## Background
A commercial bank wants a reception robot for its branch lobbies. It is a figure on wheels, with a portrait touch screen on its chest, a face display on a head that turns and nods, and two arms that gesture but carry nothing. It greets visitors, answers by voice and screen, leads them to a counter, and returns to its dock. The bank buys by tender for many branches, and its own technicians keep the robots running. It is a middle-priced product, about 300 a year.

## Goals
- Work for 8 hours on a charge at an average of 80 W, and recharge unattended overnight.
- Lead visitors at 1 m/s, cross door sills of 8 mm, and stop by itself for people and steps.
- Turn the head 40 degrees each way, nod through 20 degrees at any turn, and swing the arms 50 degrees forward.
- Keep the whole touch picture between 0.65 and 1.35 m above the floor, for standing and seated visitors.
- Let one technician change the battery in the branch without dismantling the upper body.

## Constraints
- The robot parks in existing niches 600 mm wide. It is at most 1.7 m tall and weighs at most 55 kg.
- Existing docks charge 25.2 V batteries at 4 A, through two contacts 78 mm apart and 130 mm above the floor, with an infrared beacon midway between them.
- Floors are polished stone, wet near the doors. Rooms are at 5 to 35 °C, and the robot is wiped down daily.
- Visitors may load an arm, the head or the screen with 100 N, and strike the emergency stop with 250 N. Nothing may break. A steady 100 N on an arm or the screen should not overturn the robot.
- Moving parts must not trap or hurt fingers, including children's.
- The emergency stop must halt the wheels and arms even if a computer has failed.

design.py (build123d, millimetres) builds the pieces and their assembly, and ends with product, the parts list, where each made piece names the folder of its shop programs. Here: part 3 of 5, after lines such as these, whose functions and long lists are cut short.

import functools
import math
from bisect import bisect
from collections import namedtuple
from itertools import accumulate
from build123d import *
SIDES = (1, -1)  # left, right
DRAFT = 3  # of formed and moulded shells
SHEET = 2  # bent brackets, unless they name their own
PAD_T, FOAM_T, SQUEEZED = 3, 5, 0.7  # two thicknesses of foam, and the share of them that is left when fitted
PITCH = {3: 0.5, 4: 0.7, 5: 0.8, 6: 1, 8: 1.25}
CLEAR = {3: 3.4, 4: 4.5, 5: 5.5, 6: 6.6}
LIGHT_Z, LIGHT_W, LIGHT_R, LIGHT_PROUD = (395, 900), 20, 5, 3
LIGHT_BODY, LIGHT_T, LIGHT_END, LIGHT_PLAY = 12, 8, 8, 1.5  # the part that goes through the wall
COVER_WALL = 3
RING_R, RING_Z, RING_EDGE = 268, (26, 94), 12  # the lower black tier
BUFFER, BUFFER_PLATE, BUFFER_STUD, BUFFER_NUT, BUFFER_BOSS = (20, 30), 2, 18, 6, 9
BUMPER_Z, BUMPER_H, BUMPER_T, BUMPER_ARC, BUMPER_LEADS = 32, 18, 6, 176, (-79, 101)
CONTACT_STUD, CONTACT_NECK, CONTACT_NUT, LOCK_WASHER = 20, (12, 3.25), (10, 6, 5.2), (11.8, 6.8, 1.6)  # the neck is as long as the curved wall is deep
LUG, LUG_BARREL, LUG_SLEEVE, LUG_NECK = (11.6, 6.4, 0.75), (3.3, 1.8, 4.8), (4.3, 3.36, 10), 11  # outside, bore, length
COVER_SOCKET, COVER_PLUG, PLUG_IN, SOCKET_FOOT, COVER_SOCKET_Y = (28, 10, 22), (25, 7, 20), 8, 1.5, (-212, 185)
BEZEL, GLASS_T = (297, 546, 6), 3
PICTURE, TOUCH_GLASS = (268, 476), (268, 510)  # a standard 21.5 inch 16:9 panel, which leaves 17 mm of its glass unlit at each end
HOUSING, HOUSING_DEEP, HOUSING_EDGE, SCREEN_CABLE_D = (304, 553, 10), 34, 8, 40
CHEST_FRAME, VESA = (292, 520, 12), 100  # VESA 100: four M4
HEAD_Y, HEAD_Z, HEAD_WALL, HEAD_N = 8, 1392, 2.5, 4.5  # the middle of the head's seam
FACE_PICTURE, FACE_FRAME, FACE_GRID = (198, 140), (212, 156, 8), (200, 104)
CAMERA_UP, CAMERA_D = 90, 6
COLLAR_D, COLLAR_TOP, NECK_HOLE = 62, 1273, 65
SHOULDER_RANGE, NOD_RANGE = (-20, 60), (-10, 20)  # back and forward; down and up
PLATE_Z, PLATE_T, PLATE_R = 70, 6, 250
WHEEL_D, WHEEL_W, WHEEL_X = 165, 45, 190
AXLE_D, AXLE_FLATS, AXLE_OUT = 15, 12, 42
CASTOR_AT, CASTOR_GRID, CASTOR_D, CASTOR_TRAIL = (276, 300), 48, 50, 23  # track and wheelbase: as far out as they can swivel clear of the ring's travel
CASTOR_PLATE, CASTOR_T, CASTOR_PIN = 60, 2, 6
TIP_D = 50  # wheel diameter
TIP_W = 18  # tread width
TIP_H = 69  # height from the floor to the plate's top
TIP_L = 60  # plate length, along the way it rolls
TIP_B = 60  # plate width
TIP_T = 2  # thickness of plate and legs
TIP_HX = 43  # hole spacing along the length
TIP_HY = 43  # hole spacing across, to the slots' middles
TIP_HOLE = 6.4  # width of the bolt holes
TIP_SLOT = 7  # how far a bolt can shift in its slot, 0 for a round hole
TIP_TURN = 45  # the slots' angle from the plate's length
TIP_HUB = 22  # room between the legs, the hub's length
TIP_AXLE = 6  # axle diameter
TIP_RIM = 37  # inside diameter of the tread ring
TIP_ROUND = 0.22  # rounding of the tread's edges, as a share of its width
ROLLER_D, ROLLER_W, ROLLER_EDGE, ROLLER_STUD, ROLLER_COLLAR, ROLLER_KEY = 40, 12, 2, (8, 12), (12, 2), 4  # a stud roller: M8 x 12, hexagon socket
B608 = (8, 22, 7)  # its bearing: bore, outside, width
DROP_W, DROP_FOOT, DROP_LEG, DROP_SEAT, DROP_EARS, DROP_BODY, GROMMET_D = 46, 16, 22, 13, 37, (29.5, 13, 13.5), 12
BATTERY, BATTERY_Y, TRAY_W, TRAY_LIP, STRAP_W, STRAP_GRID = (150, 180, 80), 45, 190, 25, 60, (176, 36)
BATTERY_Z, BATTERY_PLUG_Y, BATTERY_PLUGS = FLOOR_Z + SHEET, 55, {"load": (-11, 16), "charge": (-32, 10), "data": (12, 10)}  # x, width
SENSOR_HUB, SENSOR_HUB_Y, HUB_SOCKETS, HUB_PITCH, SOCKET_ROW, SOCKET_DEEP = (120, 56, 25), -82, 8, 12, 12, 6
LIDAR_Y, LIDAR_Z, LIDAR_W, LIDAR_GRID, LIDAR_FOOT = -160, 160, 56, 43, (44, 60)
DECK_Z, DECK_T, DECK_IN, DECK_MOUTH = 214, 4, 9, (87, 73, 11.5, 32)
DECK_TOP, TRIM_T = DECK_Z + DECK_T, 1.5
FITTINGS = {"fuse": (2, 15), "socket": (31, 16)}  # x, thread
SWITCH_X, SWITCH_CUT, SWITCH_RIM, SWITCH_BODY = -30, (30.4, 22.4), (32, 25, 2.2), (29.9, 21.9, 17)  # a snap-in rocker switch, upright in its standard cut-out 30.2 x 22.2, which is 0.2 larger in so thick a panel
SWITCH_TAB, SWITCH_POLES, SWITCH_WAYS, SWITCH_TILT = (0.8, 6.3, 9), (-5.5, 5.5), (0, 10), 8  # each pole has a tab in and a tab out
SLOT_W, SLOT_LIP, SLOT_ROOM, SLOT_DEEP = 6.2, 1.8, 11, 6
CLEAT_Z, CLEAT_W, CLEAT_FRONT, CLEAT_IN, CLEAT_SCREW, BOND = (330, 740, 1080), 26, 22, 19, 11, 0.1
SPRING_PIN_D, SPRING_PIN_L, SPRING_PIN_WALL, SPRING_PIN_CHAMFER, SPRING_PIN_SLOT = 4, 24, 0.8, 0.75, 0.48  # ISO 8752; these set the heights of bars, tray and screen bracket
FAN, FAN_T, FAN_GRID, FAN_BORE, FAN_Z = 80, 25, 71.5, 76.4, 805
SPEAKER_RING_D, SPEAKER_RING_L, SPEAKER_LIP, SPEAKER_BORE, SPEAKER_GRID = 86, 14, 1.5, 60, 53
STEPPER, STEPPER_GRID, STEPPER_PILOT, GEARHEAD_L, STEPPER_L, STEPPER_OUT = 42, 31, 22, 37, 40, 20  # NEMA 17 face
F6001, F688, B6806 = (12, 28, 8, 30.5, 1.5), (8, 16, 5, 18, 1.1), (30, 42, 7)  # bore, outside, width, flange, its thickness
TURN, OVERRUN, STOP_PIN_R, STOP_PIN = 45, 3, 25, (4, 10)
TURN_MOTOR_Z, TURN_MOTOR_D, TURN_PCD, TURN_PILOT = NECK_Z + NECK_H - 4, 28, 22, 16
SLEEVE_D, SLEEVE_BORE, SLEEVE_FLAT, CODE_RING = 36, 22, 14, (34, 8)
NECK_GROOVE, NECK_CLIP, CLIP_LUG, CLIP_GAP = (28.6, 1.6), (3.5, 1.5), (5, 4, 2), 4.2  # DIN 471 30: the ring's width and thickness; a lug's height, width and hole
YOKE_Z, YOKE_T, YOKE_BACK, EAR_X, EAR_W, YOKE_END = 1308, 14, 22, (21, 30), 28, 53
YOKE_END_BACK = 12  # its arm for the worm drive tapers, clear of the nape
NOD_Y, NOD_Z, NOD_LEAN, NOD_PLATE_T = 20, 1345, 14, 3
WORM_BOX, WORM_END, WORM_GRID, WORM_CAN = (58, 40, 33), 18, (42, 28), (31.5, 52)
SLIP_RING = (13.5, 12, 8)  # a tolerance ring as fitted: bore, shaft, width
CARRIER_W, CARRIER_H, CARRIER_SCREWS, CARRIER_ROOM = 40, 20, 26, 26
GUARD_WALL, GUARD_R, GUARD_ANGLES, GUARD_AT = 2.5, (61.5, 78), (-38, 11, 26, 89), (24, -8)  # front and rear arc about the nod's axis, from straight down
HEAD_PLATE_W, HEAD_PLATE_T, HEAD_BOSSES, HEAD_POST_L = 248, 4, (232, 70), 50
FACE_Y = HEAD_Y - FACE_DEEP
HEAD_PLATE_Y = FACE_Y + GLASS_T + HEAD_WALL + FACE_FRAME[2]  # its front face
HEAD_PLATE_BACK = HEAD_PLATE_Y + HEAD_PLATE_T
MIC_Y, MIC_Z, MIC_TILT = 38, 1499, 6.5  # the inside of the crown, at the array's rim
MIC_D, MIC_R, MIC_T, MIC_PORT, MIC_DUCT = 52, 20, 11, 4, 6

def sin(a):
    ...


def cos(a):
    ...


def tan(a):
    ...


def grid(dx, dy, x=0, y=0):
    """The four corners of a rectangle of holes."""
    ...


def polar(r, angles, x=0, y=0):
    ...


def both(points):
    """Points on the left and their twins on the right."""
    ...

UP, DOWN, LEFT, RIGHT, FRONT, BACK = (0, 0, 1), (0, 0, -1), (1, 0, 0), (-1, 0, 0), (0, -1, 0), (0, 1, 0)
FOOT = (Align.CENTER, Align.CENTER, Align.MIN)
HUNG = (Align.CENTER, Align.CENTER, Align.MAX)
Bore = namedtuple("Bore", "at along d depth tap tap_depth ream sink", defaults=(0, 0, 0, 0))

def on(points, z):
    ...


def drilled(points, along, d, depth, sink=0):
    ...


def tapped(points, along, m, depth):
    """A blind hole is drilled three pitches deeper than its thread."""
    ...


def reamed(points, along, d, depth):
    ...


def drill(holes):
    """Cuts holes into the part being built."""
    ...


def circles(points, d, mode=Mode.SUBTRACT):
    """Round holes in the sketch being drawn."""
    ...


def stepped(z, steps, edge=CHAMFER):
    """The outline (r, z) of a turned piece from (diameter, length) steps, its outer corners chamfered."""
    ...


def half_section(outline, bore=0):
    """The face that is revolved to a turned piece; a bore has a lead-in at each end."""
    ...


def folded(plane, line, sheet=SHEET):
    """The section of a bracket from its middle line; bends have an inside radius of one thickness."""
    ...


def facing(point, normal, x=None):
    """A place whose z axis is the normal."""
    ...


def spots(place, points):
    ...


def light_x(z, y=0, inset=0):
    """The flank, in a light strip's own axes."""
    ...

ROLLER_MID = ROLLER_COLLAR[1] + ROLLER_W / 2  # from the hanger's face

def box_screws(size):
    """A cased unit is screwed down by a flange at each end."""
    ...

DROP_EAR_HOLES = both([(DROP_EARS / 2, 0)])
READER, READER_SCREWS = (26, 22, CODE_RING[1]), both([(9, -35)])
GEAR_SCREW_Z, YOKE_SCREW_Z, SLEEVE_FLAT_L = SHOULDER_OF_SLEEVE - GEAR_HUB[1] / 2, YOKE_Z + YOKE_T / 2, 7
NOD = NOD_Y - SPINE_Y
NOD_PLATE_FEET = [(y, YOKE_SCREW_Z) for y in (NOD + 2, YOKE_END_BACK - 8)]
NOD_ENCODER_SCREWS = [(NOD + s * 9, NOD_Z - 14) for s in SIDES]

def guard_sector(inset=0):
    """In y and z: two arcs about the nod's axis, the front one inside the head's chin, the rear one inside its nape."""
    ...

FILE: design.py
def make_neck_guard():
    """Fills the notch in the head at every angle of the nod, so that no gap there opens to a finger or closes on one."""
    chin, nape = (polar(r, [a - 90], NOD, NOD_Z)[0] for r, a in ((GUARD_R[0] - GUARD_WALL, GUARD_ANGLES[0]), (GUARD_R[1] - 14, GUARD_ANGLES[3] + 1)))
    with BuildPart() as guard:
        extrude(guard_sector(), amount=COLLAR_D / 2, both=True)
        extrude(guard_sector(GUARD_WALL), amount=COLLAR_D / 2 - GUARD_WALL, both=True, mode=Mode.SUBTRACT)
        with Locations(*on(both([GUARD_AT]), COLLAR_TOP)):
            Cylinder(5, YOKE_Z - COLLAR_TOP, align=FOOT)
        extrude(guard_sector(), amount=COLLAR_D / 2, both=True, mode=Mode.INTERSECT)
        with BuildSketch(Plane.YZ):  # room for the yoke
            Polygon(chin, (NOD - EAR_W / 2, YOKE_Z), (YOKE_BACK + 2, YOKE_Z), nape, (chin[0], nape[1]), align=None)
        extrude(amount=COLLAR_D, both=True, mode=Mode.SUBTRACT)
        with Locations((0, 0, YOKE_Z)):
            Cylinder(SLEEVE_D / 2 + 1, YOKE_Z - COLLAR_TOP, align=HUNG, mode=Mode.SUBTRACT)
        drill(drilled(on(both([GUARD_AT]), YOKE_Z), DOWN, 2.3, 13) + drilled([(0, NOD + GUARD_R[1], YOKE_SCREW_Z)], FRONT, 6, 14))  # the key's way to the yoke's set screw
    return guard.part


NOD_FACE = EAR_X[1] + F688[4]  # the outer faces of the two bearings
NOD_HEAD_END, NOD_SCREW_X, NOD_FLAT = YOKE_END - 9, YOKE_END - 4.5, 3.3
NOD_PIN = stepped(-NOD_FACE - 3.5, [(F688[0], 2.7), (6, 0.75), (F688[0], 2 * NOD_FACE + 0.05), (10.5, 1), (18, NOD_HEAD_END - NOD_FACE - 1)], 0.4)  # groove for DIN 6799 6
NOD_PIN_HOLES = reamed([(0, 0, NOD_HEAD_END)], DOWN, SLIP_RING[0], SLIP_RING[2] + 1.5)


def make_nod_pin():
    """Its cup takes the tolerance ring and the coupling; the head's carrier is set on its flat."""
    with BuildPart() as pin:
        revolve(half_section(NOD_PIN), Axis.Z)
        with Locations((0, NOD_FLAT + 1, 0)):
            Box(10, 2, CARRIER_W - 10, mode=Mode.SUBTRACT)
        drill(NOD_PIN_HOLES)
    return pin.part


NOD_COUPLING = stepped(NOD_HEAD_END - SLIP_RING[2] - 0.5, [(SLIP_RING[1], SLIP_RING[2] + 1), (18, 8)], 0.4)
NOD_COUPLING_HOLES = [Bore((0, 9, NOD_SCREW_X), FRONT, 3.3, 9, 4, 7)]


def make_nod_coupling():
    """It turns the pin through the tolerance ring, which slips before the head can hurt a finger, or a hand break the worm. The three are
    pressed together on the bench; the worm drive's shaft slides in last."""
    with BuildPart() as coupling:
        revolve(half_section(NOD_COUPLING, 8.05), Axis.Z)
        drill(NOD_COUPLING_HOLES)
    return coupling.part


# The worm drive's face: its shaft points to the robot's right, its motor up and a little back.
WORM = Plane((YOKE_END + NOD_PLATE_T, NOD, NOD_Z), x_dir=(0, -sin(NOD_LEAN), -cos(NOD_LEAN)), z_dir=RIGHT).location
WORM_SCREWS = grid(*WORM_GRID, WORM_END - WORM_BOX[0] / 2, 0)


def make_nod_plate():
    """Drawn in the robot's y and z."""
    with BuildPart() as plate:
        with BuildSketch() as outline:
            corners = [p[1:] for p in spots(WORM, [(WORM_END - WORM_BOX[0] - 3, s * (WORM_BOX[1] / 2 + 3)) for s in SIDES])]
            Polygon((NOD - 29, YOKE_Z + 16), (NOD - 12, YOKE_Z), (YOKE_END_BACK, YOKE_Z), (YOKE_END_BACK, YOKE_Z + YOKE_T), *sorted(corners, reverse=True), align=None)
            fillet(outline.vertices(), 4)
            circles([(NOD, NOD_Z)], 14)
            circles([p[1:] for p in spots(WORM, WORM_SCREWS)] + NOD_PLATE_FEET, CLEAR[4])
        extrude(amount=NOD_PLATE_T)
    return plate.part


# ================================================================ inside the head
CARRIER_FRONT = HEAD_PLATE_BACK - NOD_Y
CARRIER_TAIL = (NOD_Z - YOKE_Z - YOKE_T - CARRIER_H / 2 * cos(NOD_RANGE[1] + OVERRUN)) / sin(NOD_RANGE[1] + OVERRUN)
CARRIER_SET = both([(5, CARRIER_H / 2, 0)])
CARRIER_HOLES = (reamed([(CARRIER_W / 2, 0, 0)], RIGHT, 8.03, CARRIER_W + 2) + tapped(both([(CARRIER_SCREWS / 2, CARRIER_FRONT, 0)]), BACK, 4, 12)
                 + [Bore(p, FRONT, 3.3, 10, 4, 8) for p in CARRIER_SET])


def make_head_carrier():
    """Its two tails land on the yoke 3 degrees past the end of the upward nod."""
    with BuildPart() as carrier:
        with BuildSketch(Plane.XY.offset(-CARRIER_H / 2)) as plan:
            with Locations((0, CARRIER_FRONT)):
                Rectangle(CARRIER_W, CARRIER_TAIL - CARRIER_FRONT, align=(Align.CENTER, Align.MIN))
            fillet(plan.vertices(), 2)
            with Locations((0, CARRIER_FRONT / 2 + 2)):
                RectangleRounded(CARRIER_ROOM, 14, 5.5, mode=Mode.SUBTRACT)
            with Locations((0, CARRIER_H / 2)):
                RectangleRounded(CARRIER_ROOM, CARRIER_TAIL, 5.5, align=(Align.CENTER, Align.MIN), mode=Mode.SUBTRACT)
        extrude(amount=CARRIER_H)
        drill(CARRIER_HOLES)
    return carrier.part


MICS = Pos(0, MIC_Y, MIC_Z) * Rot(-MIC_TILT, 0, 0) * Pos(0, 0, -SQUEEZED * FOAM_T - MIC_T)  # the underside of the microphone array


def make_microphone_gasket():
    """The array floats between two of these; the upper one gives each microphone a sealed duct to its own port."""
    with BuildPart() as gasket:
        with BuildSketch():
            Circle(MIC_D / 2)
            Circle(2 * MIC_R - MIC_D / 2 - 2, mode=Mode.SUBTRACT)
            circles(polar(MIC_R, range(0, 360, 60)), MIC_DUCT)
        extrude(amount=FOAM_T)
    return gasket.part


def make_head_plate():
    """Its shelf slopes as the crown does."""
    y, (_, end, z) = HEAD_PLATE_Y + HEAD_PLATE_T / 2, spots(MICS, [(0, MIC_D / 2, -SQUEEZED * FOAM_T - HEAD_PLATE_T / 2)])[0]
    with BuildPart() as plate:
        extrude(folded(Plane.YZ, [(y, NOD_Z - 30), (y, z + (end - y) * tan(MIC_TILT)), (end, z)], HEAD_PLATE_T), amount=MIC_D / 2, both=True)
        with BuildSketch(Plane.XZ.offset(-HEAD_PLATE_Y)):
            with Locations((0, HEAD_Z)):
                RectangleRounded(HEAD_PLATE_W, FACE_GRID[1] + 22, 14)
        extrude(amount=-HEAD_PLATE_T)
        with BuildSketch(Plane.XZ):
            with Locations(*both([(64, HEAD_Z + 4)])):
                RectangleRounded(48, 76, 10)
            with Locations((0, HEAD_Z + 8)):
                RectangleRounded(32, 50, 8)  # for the display's plug
            circles(grid(*FACE_GRID, 0, HEAD_Z) + grid(*HEAD_BOSSES, 0, HEAD_Z), CLEAR[3], Mode.ADD)
            circles(both([(CARRIER_SCREWS / 2, NOD_Z)]), CLEAR[4], Mode.ADD)
        extrude(amount=-FACE_Y, mode=Mode.SUBTRACT)
    return plate.part


# ================================================================ bought parts
def tube(outside, bore, length, z=0):
    with BuildPart() as ring:
        with BuildSketch(Plane.XY.offset(z)):
            Circle(outside / 2)
            if bore:
                Circle(bore / 2, mode=Mode.SUBTRACT)
        extrude(amount=length)
    return ring.part


def turned(z, steps, bore=0, edge=0.4):
    with BuildPart() as piece:
        revolve(half_section(stepped(z, steps, edge), bore), Axis.Z)
    return piece.part


def threads(points, z0, z1, m):
    return [{"male": False, "d": m, "pitch": PITCH[m], "from": [x, y, z0], "to": [x, y, z1]} for x, y in points]


def thread_holes(listed):
    """Cuts a bought unit's listed threads into the part being built."""
    for t in listed:
        with Locations(Vector(t["from"]) / 2 + Vector(t["to"]) / 2):
            Cylinder(t["d"] / 2, abs(t["from"][2] - t["to"][2]), mode=Mode.SUBTRACT)


@functools.cache
def make_screw(standard):
    """Its origin is the face that bears on the work, or the top of a sunk head or set screw."""
    kind, size = standard.split()
    d, length = (float(v) for v in size.lstrip("M").split("x"))
    r, key = d / 2, {3: 2, 4: 2.5, 5: 3, 6: 4, 8: 5}.get(d, 1.8)
    if kind == "ISO4762":
        wide, top, key = {3: 2.75, 4: 3.5, 5: 4.25, 6: 5}[d], d, {3: 2.5, 4: 3, 5: 4, 6: 5}[d]
        head = [(r, 0), (wide, 0), (wide, 0.9 * top), (wide - 0.1 * top, top)]
    elif kind == "ISO10642":
        head, top = [(r, -0.62 * d), (1.12 * d, 0)], 0
    elif kind == "ISO4026":
        head, top, key = [(r, 0)], 0, d / 2
    else:
        wide, top = (2.75, 2.4) if kind == "TAPPING" else ({3: 2.85, 4: 3.8, 5: 4.75, 6: 5.25, 8: 7}[d], 0.55 * d)
        head = [(r, 0), (wide, 0), (wide, 0.15 * top), (0.85 * wide, 0.6 * top), (0.5 * wide, top)]
    tip = 0.8 * d if kind == "TAPPING" else 0.12 * d
    with BuildPart() as screw:
        revolve(half_section([(max(r - tip, 0.3), -length), (r, tip - length), *head]), Axis.Z)
        with BuildSketch(Plane.XY.offset(top)):
            RegularPolygon(key / 2, 6, major_radius=False)
        extrude(amount=-0.45 * d, mode=Mode.SUBTRACT)
    return screw.part


def hexagon(across, bore, height, collar=0):
    with BuildPart() as nut:
        with BuildSketch():
            RegularPolygon(across / 2, 6, major_radius=False)
        extrude(amount=height)
        if collar:
            Cylinder(0.45 * across, height + collar, align=FOOT)
        Hole(bore / 2)
    return nut.part


def make_standoff(length, stud, tapped_depth):
    with BuildPart() as standoff:
        with BuildSketch():
            RegularPolygon(2.75, 6, major_radius=False)
        extrude(amount=length)
        Cylinder(1.5, stud, align=HUNG)
        with Locations((0, 0, length)):
            Cylinder(1.5, tapped_depth, align=HUNG, mode=Mode.SUBTRACT)
    return standoff.part


def make_slot_nut():
    """Its shoulders lie on z = 0, and the slot runs along x. Its sprung ball presses on the slot's floor, and keeps it where it is pushed."""
    with BuildPart() as nut:
        with BuildSketch(Plane.YZ.offset(-4.5)):
            half = [(2.9, 1.3), (2.9, 0), (5, 0), (5, -1.5), (3.6, -3.1)]
            Polygon(*half, *[(-x, y) for x, y in half[::-1]], align=None)
        extrude(amount=13)
        with Locations((5.5, 0, SLOT_LIP - SLOT_DEEP + 1.5)):
            Sphere(1.5)
        Hole(2.5)
    return nut.part


def make_spring_pin_pin():
    with BuildPart() as pin:
        with Locations((0, 0, -SPRING_PIN_L / 2)):
            Cylinder(SPRING_PIN_D / 2, SPRING_PIN_L)
            chamfer(pin.edges().filter_by(GeomType.CIRCLE), SPRING_PIN_CHAMFER, 0.5 * SPRING_PIN_WALL)
            Cylinder(SPRING_PIN_D / 2 - SPRING_PIN_WALL, SPRING_PIN_L, mode=Mode.SUBTRACT)
        with Locations((0, -SPRING_PIN_D / 2, -SPRING_PIN_L / 2)):
            Box(SPRING_PIN_SLOT, SPRING_PIN_D, SPRING_PIN_L, mode=Mode.SUBTRACT)
    return pin.part


def make_buffer_rubber():
    with BuildPart() as rubber:
        add(tube(BUFFER[0], 0, BUFFER[1] - 2 * BUFFER_PLATE, BUFFER_PLATE))
        with Locations((0, 0, BUFFER[1])):
            Cylinder(BUFFER_BOSS / 2 + 0.02, BUFFER_NUT + 1, align=HUNG, mode=Mode.SUBTRACT)
    return rubber.part


def make_buffer_top():
    with BuildPart() as top:
        add(turned(BUFFER[1] - BUFFER_NUT - 1, [(BUFFER_BOSS, BUFFER_NUT + 1 - BUFFER_PLATE), (BUFFER[0] - 0.6, BUFFER_PLATE)], edge=0.001))
        with Locations((0, 0, BUFFER[1])):
            Cylinder(3, BUFFER_NUT, align=HUNG, mode=Mode.SUBTRACT)
    return top.part


def make_clip(groove, outside, thickness, gap):
    with BuildPart() as clip:
        add(tube(outside, groove, thickness))
        Box(gap, outside, 3 * thickness, align=(Align.CENTER, Align.MAX, Align.CENTER), mode=Mode.SUBTRACT)
    return clip.part

def make_neck_circlip():
    (width, thickness), (lug, lug_w, hole) = NECK_CLIP, CLIP_LUG
    inner, across = NECK_GROOVE[0] / 2, (CLIP_GAP + lug_w) / 2
    with BuildPart() as clip:
        with BuildSketch():
            with Locations((0, 0.2 * width)):
                Circle(inner + 0.8 * width)  # off centre: the ring thins towards its lugs
            with Locations(*both([(across, 0)])):
                Rectangle(lug_w, inner + lug, align=(Align.CENTER, Align.MAX))
            Circle(inner + lug, mode=Mode.INTERSECT)
            Circle(inner, mode=Mode.SUBTRACT)
            Rectangle(CLIP_GAP, inner + lug, align=(Align.CENTER, Align.MAX), mode=Mode.SUBTRACT)
            circles(both([(across, -math.sqrt((inner + lug - hole) ** 2 - across**2))]), hole)
        extrude(amount=thickness)
    return clip.part


def make_bearing_ring(size, outer):
    """A flange, if there is one, lies on z = 0."""
    bore, outside, width, *flange = size
    if not outer:
        return turned(0, [(bore + 0.32 * (outside - bore), width)], bore, 0.2)
    steps = [tuple(flange), (outside, width - flange[1])] if flange else [(outside, width)]
    return turned(0, steps, bore + 0.32 * (outside - bore) + 0.1, 0.2)


def d_shaft(d, flat, z0, z1):
    """A motor's shaft with its flat toward +x."""
    with BuildPart() as shaft:
        add(turned(z0, [(d, z1 - z0)]))
        with Locations((flat + d / 2, 0, z1)):
            Box(d, d, z1 - 3, align=HUNG, mode=Mode.SUBTRACT)
    return shaft.part


HUB_D, HUB_WALL = 132, 4


def make_hub_stator():
    """The hollow axle with its flats, and the windings; z runs outward from the wheel's middle."""
    end = -WHEEL_W / 2 - AXLE_OUT
    with BuildPart() as stator:
        add(turned(end, [(AXLE_D, -end - 15), (HUB_D - 22, 30), (AXLE_D, 3)]))
        with Locations(*[(s * (AXLE_FLATS / 2 + 2), 0, end) for s in SIDES]):
            Box(4, AXLE_D, AXLE_OUT - 3, align=FOOT, mode=Mode.SUBTRACT)
        with Locations((0, 0, end)):
            Cylinder(4, AXLE_OUT, align=FOOT, mode=Mode.SUBTRACT)
    return stator.part


def make_hub_rotor():
    with BuildPart() as rotor:
        add(turned(-WHEEL_W / 2, [(HUB_D, WHEEL_W)], edge=2))
        Cylinder(HUB_D / 2 - 10, WHEEL_W - 14.4, mode=Mode.SUBTRACT)
        with Locations((0, 0, WHEEL_W / 2 - HUB_WALL)):
            Cylinder(AXLE_D / 2 + 0.05, WHEEL_W, align=HUNG, mode=Mode.SUBTRACT)
    return rotor.part


def make_tyre():
    with BuildPart() as tyre:
        add(tube(WHEEL_D, HUB_D, WHEEL_W, -WHEEL_W / 2))
        fillet(tyre.edges().filter_by(GeomType.CIRCLE).sort_by(SortBy.RADIUS)[-2:], 10)
    return tyre.part


CASTOR_AXLE = Location((-CASTOR_TRAIL, 0, CASTOR_D / 2 - PLATE_Z), (90, 0, 0))


def make_castor_plate():
    with BuildPart() as plate:
        with BuildSketch():
            RectangleRounded(CASTOR_PLATE, CASTOR_PLATE, 5)
            circles(grid(CASTOR_GRID, CASTOR_GRID), 6.2)
        extrude(amount=-CASTOR_T)
        add(turned(-14, [(11, 1.8), (8, 6.4), (34, 3.8)]))  # upper ball race and king pin
    return plate.part


def make_castor_fork():
    with BuildPart() as fork:
        with BuildSketch(Plane.XZ):
            Polygon((20, -10), (20, -18), (7 - CASTOR_TRAIL, CASTOR_D / 2 - PLATE_Z - 8), (-8 - CASTOR_TRAIL, CASTOR_D / 2 - PLATE_Z - 8), (-20, -10), align=None)
        extrude(amount=14.5, both=True)
        with Locations((0, 0, -12)):
            Box(100, 25, PLATE_Z, align=HUNG, mode=Mode.SUBTRACT)
        add(turned(-10, [(39, 4)]))  # lower ball race
        Hole(4.1)
        with Locations(CASTOR_AXLE):
            Cylinder(CASTOR_PIN / 2, 35)
    return fork.part


def make_castor_wheel():
    with BuildPart() as wheel:
        with Locations(CASTOR_AXLE):
            Cylinder(CASTOR_D / 2, 20)
        fillet(wheel.edges().filter_by(GeomType.CIRCLE), 3)
        with Locations(CASTOR_AXLE):
            Cylinder(7.4, 24.6)
            Cylinder(CASTOR_PIN / 2 + 0.1, 30, mode=Mode.SUBTRACT)
    return wheel.part


def make_tip_bracket():
    z = TIP_D / 2 - TIP_H
    with BuildPart() as bracket:
        with Locations((0, 0, -TIP_T / 2)):
            Box(TIP_L, TIP_B, TIP_T)
        fillet(bracket.edges().filter_by(Axis.Z), TIP_L * 0.08)
        with BuildSketch():
            for s, t in [(-1, -1), (-1, 1), (1, -1), (1, 1)]:
                with Locations((s * TIP_HX / 2, t * TIP_HY / 2)):
                    RectangleRounded(TIP_HOLE + TIP_SLOT, TIP_HOLE, TIP_HOLE * 0.499, rotation=s * t * TIP_TURN)
        extrude(amount=-TIP_T, mode=Mode.SUBTRACT)
        for s in (-1, 1):  # the legs taper from the plate to the axle
            with BuildSketch(Plane.XZ.offset(s * (TIP_HUB + TIP_T) / 2)):
                with Locations((0, -TIP_T / 2)):
                    Rectangle(TIP_L * 0.56, TIP_T)
                with Locations((0, z)):
                    Circle(TIP_AXLE * 1.3)
                make_hull()
            extrude(amount=TIP_T / 2, both=True)
            with BuildSketch(Plane.XZ.offset(s * (TIP_HUB / 2 + TIP_T + TIP_AXLE * 0.3))):  # bolt head and nut
                with Locations((0, z)):
                    RegularPolygon(TIP_AXLE * 0.8, 6, major_radius=False)
            extrude(amount=TIP_AXLE * 0.3, both=True)
        with Locations(Location((0, 0, z), (90, 0, 0))):
            Cylinder(TIP_AXLE / 2, TIP_HUB + 2 * TIP_T)
    return bracket.part


def make_tip_wheel():
    with BuildPart() as wheel:
        with Locations(Location((0, 0, TIP_D / 2 - TIP_H), (90, 0, 0))):
            Cylinder(TIP_D / 2, TIP_W)
            fillet(wheel.edges().filter_by(GeomType.CIRCLE), TIP_W * TIP_ROUND)
            Cylinder(TIP_RIM / 2, TIP_W, mode=Mode.SUBTRACT)
            Cylinder(TIP_RIM / 2, TIP_W * 0.4)  # the wheel's web, set in from the tread
            Cylinder(TIP_AXLE * 1.15, TIP_HUB - 0.4)
            Cylinder(TIP_AXLE / 2 + 0.1, TIP_HUB, mode=Mode.SUBTRACT)
    return wheel.part


def make_side_tip_stud():
    """Its collar seats on z = 0. It goes in with medium thread locker."""
    (collar, proud), recess = ROLLER_COLLAR, (ROLLER_W - B608[2]) / 2
    with BuildPart() as stud:
        add(turned(-ROLLER_STUD[1], [ROLLER_STUD, (collar, proud + recess), (B608[0], B608[2]), (collar, recess)]))
        with BuildSketch(Plane.XY.offset(proud + ROLLER_W)):
            RegularPolygon(ROLLER_KEY / 2, 6, major_radius=False)
        extrude(amount=-ROLLER_KEY, mode=Mode.SUBTRACT)
    return stud.part


def make_side_tip_wheel():
    with BuildPart() as wheel:
        with Locations((0, 0, ROLLER_MID)):
            Cylinder(ROLLER_D / 2, ROLLER_W)
            fillet(wheel.edges().filter_by(GeomType.CIRCLE), ROLLER_EDGE)
            Cylinder(B608[1] / 2, ROLLER_W, mode=Mode.SUBTRACT)
            Cylinder(B608[1] / 2, B608[2] - 0.2)  # the bearing, on which the tread is cast
            Cylinder(B608[0] / 2 + 0.05, ROLLER_W, mode=Mode.SUBTRACT)
    return wheel.part


def block(size, corner, z=0):
    with BuildPart() as case:
        with BuildSketch(Plane.XY.offset(z)):
            RectangleRounded(*size[:2], corner)
        extrude(amount=size[2])
    return case.part


def make_battery():
    with BuildPart() as pack:
        add(block(BATTERY, 4))
        for x, width in BATTERY_PLUGS.values():  # XT60, XT30 and a signal plug, each in its socket
            with Locations((x, BATTERY_PLUG_Y, BATTERY[2])):
                Box(width, 8, 8, align=FOOT)
    return pack.part


def make_lock_washer():
    """Pressed flat."""
    return make_clip(LOCK_WASHER[1], LOCK_WASHER[0], LOCK_WASHER[2], 0.4)


LUG_WIRE = Location((LUG_NECK, 0, LUG_BARREL[0] / 2), (0, 90, 0))  # z runs along the wire from the foot of the sleeve


def make_contact_lug():
    with BuildPart() as lug:
        with BuildSketch():
            Circle(LUG[0] / 2)
            Rectangle(LUG_NECK - 0.2, 2.8, align=(Align.MIN, Align.CENTER))
            Circle(LUG[1] / 2, mode=Mode.SUBTRACT)
        extrude(amount=LUG[2])
        add(LUG_WIRE * tube(*LUG_BARREL, -0.8))
    return lug.part


def make_lug_sleeve():
    with BuildPart() as sleeve:
        add(LUG_WIRE * tube(*LUG_SLEEVE))
    return sleeve.part


def make_cover_socket():
    """Its mouth lies on z = 0, and its adhesive foot toward +y. A rib keys the plug."""
    with BuildPart() as socket:
        Box(*COVER_SOCKET, align=HUNG)
        with Locations((0, (COVER_SOCKET[1] + SOCKET_FOOT) / 2, 0)):
            Box(COVER_SOCKET[0] + 4, SOCKET_FOOT, COVER_SOCKET[2], align=HUNG)
        Box(COVER_PLUG[0] + 0.2, COVER_PLUG[1] + 0.2, PLUG_IN, align=HUNG, mode=Mode.SUBTRACT)
        with Locations((COVER_PLUG[0] / 4, COVER_PLUG[1] / 2, 0)):
            Box(1, 1.8, PLUG_IN, align=HUNG)
    return socket.part


def make_cover_plug():
    with BuildPart() as plug:
        with Locations((0, 0, -PLUG_IN)):
            Box(*COVER_PLUG, align=FOOT)
        with Locations((COVER_PLUG[0] / 4, COVER_PLUG[1] / 2, 0)):
            Box(1.2, 2, PLUG_IN, align=HUNG, mode=Mode.SUBTRACT)
        with BuildSketch(Plane.YZ):  # the latch, which a thumb presses
            y, z = -COVER_PLUG[1] / 2, -COVER_SOCKET[1] / 2 - 0.2
            Polygon((y, 2), (y, 4), (z, 4), (z - 1, 10), (z - 2.2, 10), (z - 1.2, 3), (z - 1.2, -5), (z, -5), (z, 2), align=None)
        extrude(amount=3, both=True)
    return plug.part


def make_edge_trim():
    """Lines the deck's mouth; z = 0 is the deck's top."""
    width, length, corner, _ = DECK_MOUTH
    with BuildPart() as trim:
        add(block((width, length, DECK_T), corner, -DECK_T))
        add(block((width + 8, length + 8, TRIM_T), corner + 4))
        add(block((width - 2 * TRIM_T, length - 2 * TRIM_T, 3 * DECK_T), corner - TRIM_T, -DECK_T), mode=Mode.SUBTRACT)
    return trim.part


def make_cased_unit(size):
    """A finned case on two flanges, its sockets along both long sides."""
    with BuildPart() as unit:
        add(block((*size[:2], 2), 3))
        add(block((size[0] - 22, *size[1:]), 2))
        with Locations((0, 0, size[2])), GridLocations(8, 0, int(size[0] - 32) // 8, 1):
            Box(4, size[1], 8, mode=Mode.SUBTRACT)
        with Locations((0, 0, 12)), GridLocations(20, size[1], 4, 2):
            Box(14, 12, 9, mode=Mode.SUBTRACT)
        drill(drilled(on(box_screws(size), 2), DOWN, CLEAR[4], 4))
    return unit.part


def make_top_unit(size, columns, pitch):
    """A case on two flanges, with two rows of sockets in its top."""
    with BuildPart() as unit:
        add(block((*size[:2], 2), 3))
        add(block((size[0] - 22, *size[1:]), 2))
        with Locations((0, 0, size[2])), GridLocations(pitch, 2 * SOCKET_ROW, columns, 2):
            Box(0.7 * pitch, 9, SOCKET_DEEP, align=HUNG, mode=Mode.SUBTRACT)
        drill(drilled(on(box_screws(size), 2), DOWN, CLEAR[4], 4))
    return unit.part


def make_barrel_sensor(barrel, front):
    """Its flange lies on z = 0; front: (diameter, length) steps from there."""
    return turned(-barrel[1], [barrel, *front], edge=0.3)


LIDAR_THREADS = threads(grid(LIDAR_GRID, LIDAR_GRID), 0, 6, 3)


def make_lidar():
    with BuildPart() as lidar:
        add(block((LIDAR_W, LIDAR_W, 26), 6))
        add(turned(26, [(LIDAR_W - 3, 7), (LIDAR_W - 1, 18)], edge=2))
        thread_holes(LIDAR_THREADS)
    return lidar.part


def make_drop_sensor():
    with BuildPart() as sensor:
        Box(*DROP_BODY, align=FOOT)
        with BuildSketch():
            SlotCenterToCenter(DROP_EARS, 7.5)
            circles(DROP_EAR_HOLES, 3.2)
        extrude(amount=1.5)
        with Locations(*both([(10, 0, DROP_BODY[2])])):
            Cylinder(3.5, 2, mode=Mode.SUBTRACT)
    return sensor.part


def make_bumper_strip():
    r = RING_R - (BUMPER_Z - RING_Z[0]) * tan(DRAFT) + BOND
    with BuildPart() as strip:
        with BuildSketch(Plane.XZ) as section:
            lean = BUMPER_H * tan(DRAFT)
            Polygon((r, 0), (r + BUMPER_T, 0), (r + BUMPER_T - lean, BUMPER_H), (r - lean, BUMPER_H), align=None)
            fillet(section.vertices().sort_by(Axis.X)[-2:], 4)
        revolve(axis=Axis.Z, revolution_arc=BUMPER_ARC)
    return strip.part


def make_light_strip():
    """A T section that bends to the flank: its lips lie on the shell, its body goes through the slot."""
    heights = [LIGHT_Z[0] - 5 + k * (LIGHT_Z[1] - LIGHT_Z[0] + 10) / 15 for k in range(16)]
    skin, length = [(light_x(z), z) for z in heights], LIGHT_Z[1] - LIGHT_Z[0]

    def band(x0, x1, outline):
        with BuildPart() as part:
            with BuildSketch(Plane.XZ):
                with BuildLine():
                    back, face = ([(x + out, z) for x, z in skin] for out in (x0, x1))
                    Spline(*face)
                    Spline(*back)
                    Line(face[0], back[0])
                    Line(face[-1], back[-1])
                make_face()
            extrude(amount=LIGHT_W, both=True)
            with BuildSketch(Plane.YZ), Locations((0, sum(LIGHT_Z) / 2)):
                RectangleRounded(*outline, LIGHT_R)
            extrude(amount=60, both=True, mode=Mode.INTERSECT)
        return part.part

    with BuildPart() as strip:
        add(band(BOND, LIGHT_PROUD, (LIGHT_W, length)))
        add(band(-LIGHT_T, 1, (LIGHT_BODY, length - 2 * LIGHT_END)))
    return strip.part


def make_speaker():
    """The front of its flange lies on z = 0."""
    with BuildPart() as speaker:
        with BuildSketch(Plane.XZ):
            Polygon((0, -34), (22, -34), (22, -20), (25, -20), (30, -1), (28, -1), (10, -14), (0, -11), align=None)
        revolve(axis=Axis.Z)
        with BuildSketch():
            RectangleRounded(62, 62, 5)
            Circle(33)
            Circle(28, mode=Mode.SUBTRACT)
            circles(grid(SPEAKER_GRID, SPEAKER_GRID), 3.6)
        extrude(amount=-1.5)
    return speaker.part


def make_fan_frame():
    with BuildPart() as frame:
        with BuildSketch(Plane.XY, Plane.XY.offset(FAN_T - 4)):
            RectangleRounded(FAN, FAN, 4)
        extrude(amount=4)
        with GridLocations(FAN_GRID, FAN_GRID, 2, 2):
            Cylinder(4, FAN_T, align=FOOT)
            Hole(2.15)
        Cylinder(FAN / 2 - 0.2, FAN_T, align=FOOT)
        Hole(FAN_BORE / 2)
        Cylinder(17.5, 3, align=FOOT)
        with PolarLocations(0, 2, 0, 180):
            Box(FAN - 2, 4, 3, align=FOOT)
    return frame.part


def make_fan_rotor():
    with BuildPart() as rotor:
        with PolarLocations(26, 7), Locations(Location((0, 0, 14), (40, 0, 0))):
            Box(19, 22, 1)
        add(tube(37, 0, FAN_T - 4, 3.4))
    return rotor.part


def make_fitting(thread, behind, front):
    """A panel fitting: its threaded body behind the panel's face, and (diameter, length) steps before it."""
    return turned(-behind, [(thread - 2, behind - 12), (thread, 12), *front], edge=0.001)


def make_main_switch():
    """Its rim lies on the panel's face, and a sprung wedge at each end snaps behind the panel."""
    (length, width, deep), rim = SWITCH_BODY, SWITCH_RIM[2]
    end, rocker = length / 2, length / 2 - 1.2
    with BuildPart() as switch:
        Box(*SWITCH_RIM, align=FOOT)
        fillet(switch.edges().filter_by(Axis.Z), 1)
        with Locations((0, 0, -deep)):
            Box(*SWITCH_BODY, align=FOOT)
        with Locations(*[(way, pole, -deep - SWITCH_TAB[2]) for way in SWITCH_WAYS for pole in SWITCH_POLES]):
            Box(*SWITCH_TAB, align=FOOT)
        with BuildSketch(Plane.XZ):
            Polygon((end, -SHEET + 0.2), (end, -11), (end + 0.7, -SHEET - 0.4), align=None)
            mirror(about=Plane.YZ)
        extrude(amount=5, both=True)
        with BuildSketch(Plane.XZ):  # the rocker, with one end pressed
            Polygon((-rocker, rim), (rocker, rim), (rocker, rim + 0.3 + rocker * tan(2 * SWITCH_TILT)), (0, rim + 0.3), (-rocker, rim + 0.3), align=None)
        extrude(amount=width / 2 - 1, both=True)
    return switch.part


def make_charge_socket():
    with BuildPart() as socket:
        add(make_fitting(FITTINGS["socket"][1], 16, [(19, 2), (15, 4)]))
        Cylinder(6.2, 6, align=FOOT, mode=Mode.SUBTRACT)
        with GridLocations(6, 0, 2, 1):
            Cylinder(1, 5, align=FOOT)
    return socket.part


def make_stop_body():
    with BuildPart() as body:
        add(turned(-13, [(22, 13), (29.5, 11)]))
        with Locations((0, 0, 5)):
            Cylinder(9.2, 6, align=FOOT, mode=Mode.SUBTRACT)
    return body.part


def make_stop_head():
    with BuildPart() as head:
        add(tube(40, 0, 19, 20))
        fillet(head.edges().group_by(Axis.Z)[-1], 9)
        add(tube(18, 0, 10, 10.2))
    return head.part


def make_stop_contacts():
    with BuildPart() as contacts:
        add(block((29.5, 29.5, 6), 2, -19))
        with Locations((0, 0, -19)), GridLocations(10, 0, 2, 1):
            Box(9.7, 38, 28, align=HUNG)
    return contacts.part


CHEST_THREADS = threads(grid(VESA, VESA), COVER_WALL - HOUSING_DEEP, COVER_WALL - HOUSING_DEEP + 9, 4)
FACE_THREADS = threads(grid(*FACE_GRID), FACE_Y - HEAD_PLATE_Y, FACE_Y - HEAD_PLATE_Y + 6, 3)


def make_chest_display():
    with BuildPart() as display:
        add(block((*TOUCH_GLASS, GLASS_T + BOND), 1, -GLASS_T - BOND))
        add(block(CHEST_FRAME, 4, -GLASS_T - BOND - CHEST_FRAME[2]))
        add(block((VESA + 60, VESA + 60, HOUSING_DEEP - COVER_WALL - CHEST_FRAME[2]), 6, COVER_WALL - HOUSING_DEEP))
        thread_holes(CHEST_THREADS)
    return display.part


def make_face_display():
    back = FACE_Y - HEAD_PLATE_Y
    with BuildPart() as display:
        add(block((*FACE_PICTURE, -back - 4), 1, back + 4))
        add(block((*FACE_FRAME[:2], FACE_FRAME[2] - 3.2), 2, back + 3))
        with Locations(*on(grid(*FACE_GRID), back)):
            Cylinder(4, 4, align=FOOT)
        thread_holes(FACE_THREADS)
    return display.part


def make_face_camera():
    with BuildPart() as camera:
        Box(36, 10, 5, align=HUNG)
        Cylinder(CAMERA_D / 2, HEAD_WALL + GLASS_T - 0.5, align=FOOT)
    return camera.part


def make_microphones():
    with BuildPart() as ring:
        Cylinder(MIC_D / 2, MIC_T, align=FOOT)
        with Locations((0, 0, MIC_T)), PolarLocations(MIC_R, 6):
            Cylinder(2, 2, mode=Mode.SUBTRACT)
    return ring.part


STEPPER_THREADS = threads(grid(STEPPER_GRID, STEPPER_GRID), 0, -6, 3)
TURN_THREADS = threads(polar(TURN_PCD / 2, range(45, 360, 90)), 0, -5, 3)
WORM_THREADS = threads(WORM_SCREWS, 0, -6, 4)


def make_shoulder_motor():
    with BuildPart() as motor:
        add(block((STEPPER, STEPPER, 8), 3, -8))
        add(turned(-GEARHEAD_L, [(STEPPER - 1, GEARHEAD_L - 1), (STEPPER_PILOT, 3)]))
        with BuildSketch(Plane.XY.offset(-GEARHEAD_L)) as stack:
            Rectangle(STEPPER, STEPPER)
            chamfer(stack.vertices(), 4)
        extrude(amount=-STEPPER_L)
        Cylinder(4.05, 30, mode=Mode.SUBTRACT)
        thread_holes(STEPPER_THREADS)
    return motor.part


def make_turn_motor():
    with BuildPart() as motor:
        add(turned(-73, [(9, 2), (TURN_MOTOR_D - 0.3, 38), (TURN_MOTOR_D, 33), (TURN_PILOT, 2)]))
        Cylinder(3.1, 10, mode=Mode.SUBTRACT)
        thread_holes(TURN_THREADS)
    return motor.part


def make_nod_motor():
    with BuildPart() as motor:
        add(Pos(WORM_END - WORM_BOX[0] / 2, 0, 0) * block(WORM_BOX, 3, -WORM_BOX[2]))
        Cylinder(6.5, 1, align=FOOT)
        with Locations(Location((WORM_END - WORM_BOX[0], 0, -WORM_BOX[2] / 2), (0, -90, 0))):
            Cylinder(WORM_CAN[0] / 2, WORM_CAN[1], align=FOOT)
        Cylinder(4.05, 2 * WORM_BOX[2], mode=Mode.SUBTRACT)
        thread_holes(WORM_THREADS)
    return motor.part


def make_turn_reader():
    with BuildPart() as reader:
        with Locations((0, -CODE_RING[0] / 2 - 0.6, 0)):
            Box(*READER, align=(Align.CENTER, Align.MAX, Align.MAX))
        drill(drilled(on(READER_SCREWS, 0), DOWN, 3.2, 8))
    return reader.part


def make_nod_encoder():
    """A cup over the pin's end and its magnet; x is the robot's -y, y is up."""
    with BuildPart() as encoder:
        add(Pos(0, -4, 0) * block((EAR_W - 2, 30, 12), 3))
        Cylinder(F688[3] / 2 + 0.5, 16.4, mode=Mode.SUBTRACT)
        drill(drilled([(NOD - y, z - NOD_Z, 12) for y, z in NOD_ENCODER_SCREWS], DOWN, 3.2, 13))
    return encoder.part


# ================================================================ where everything goes
def at(points, z=None, way=UP, place=Pos()):
    """Places on points, at height z if they have none, with their z axes along way."""
    return [place * facing(p if z is None else (*p[:2], z), way) for p in points]


def within(places, *inner):
    return [outer * place for outer in places for place in inner]
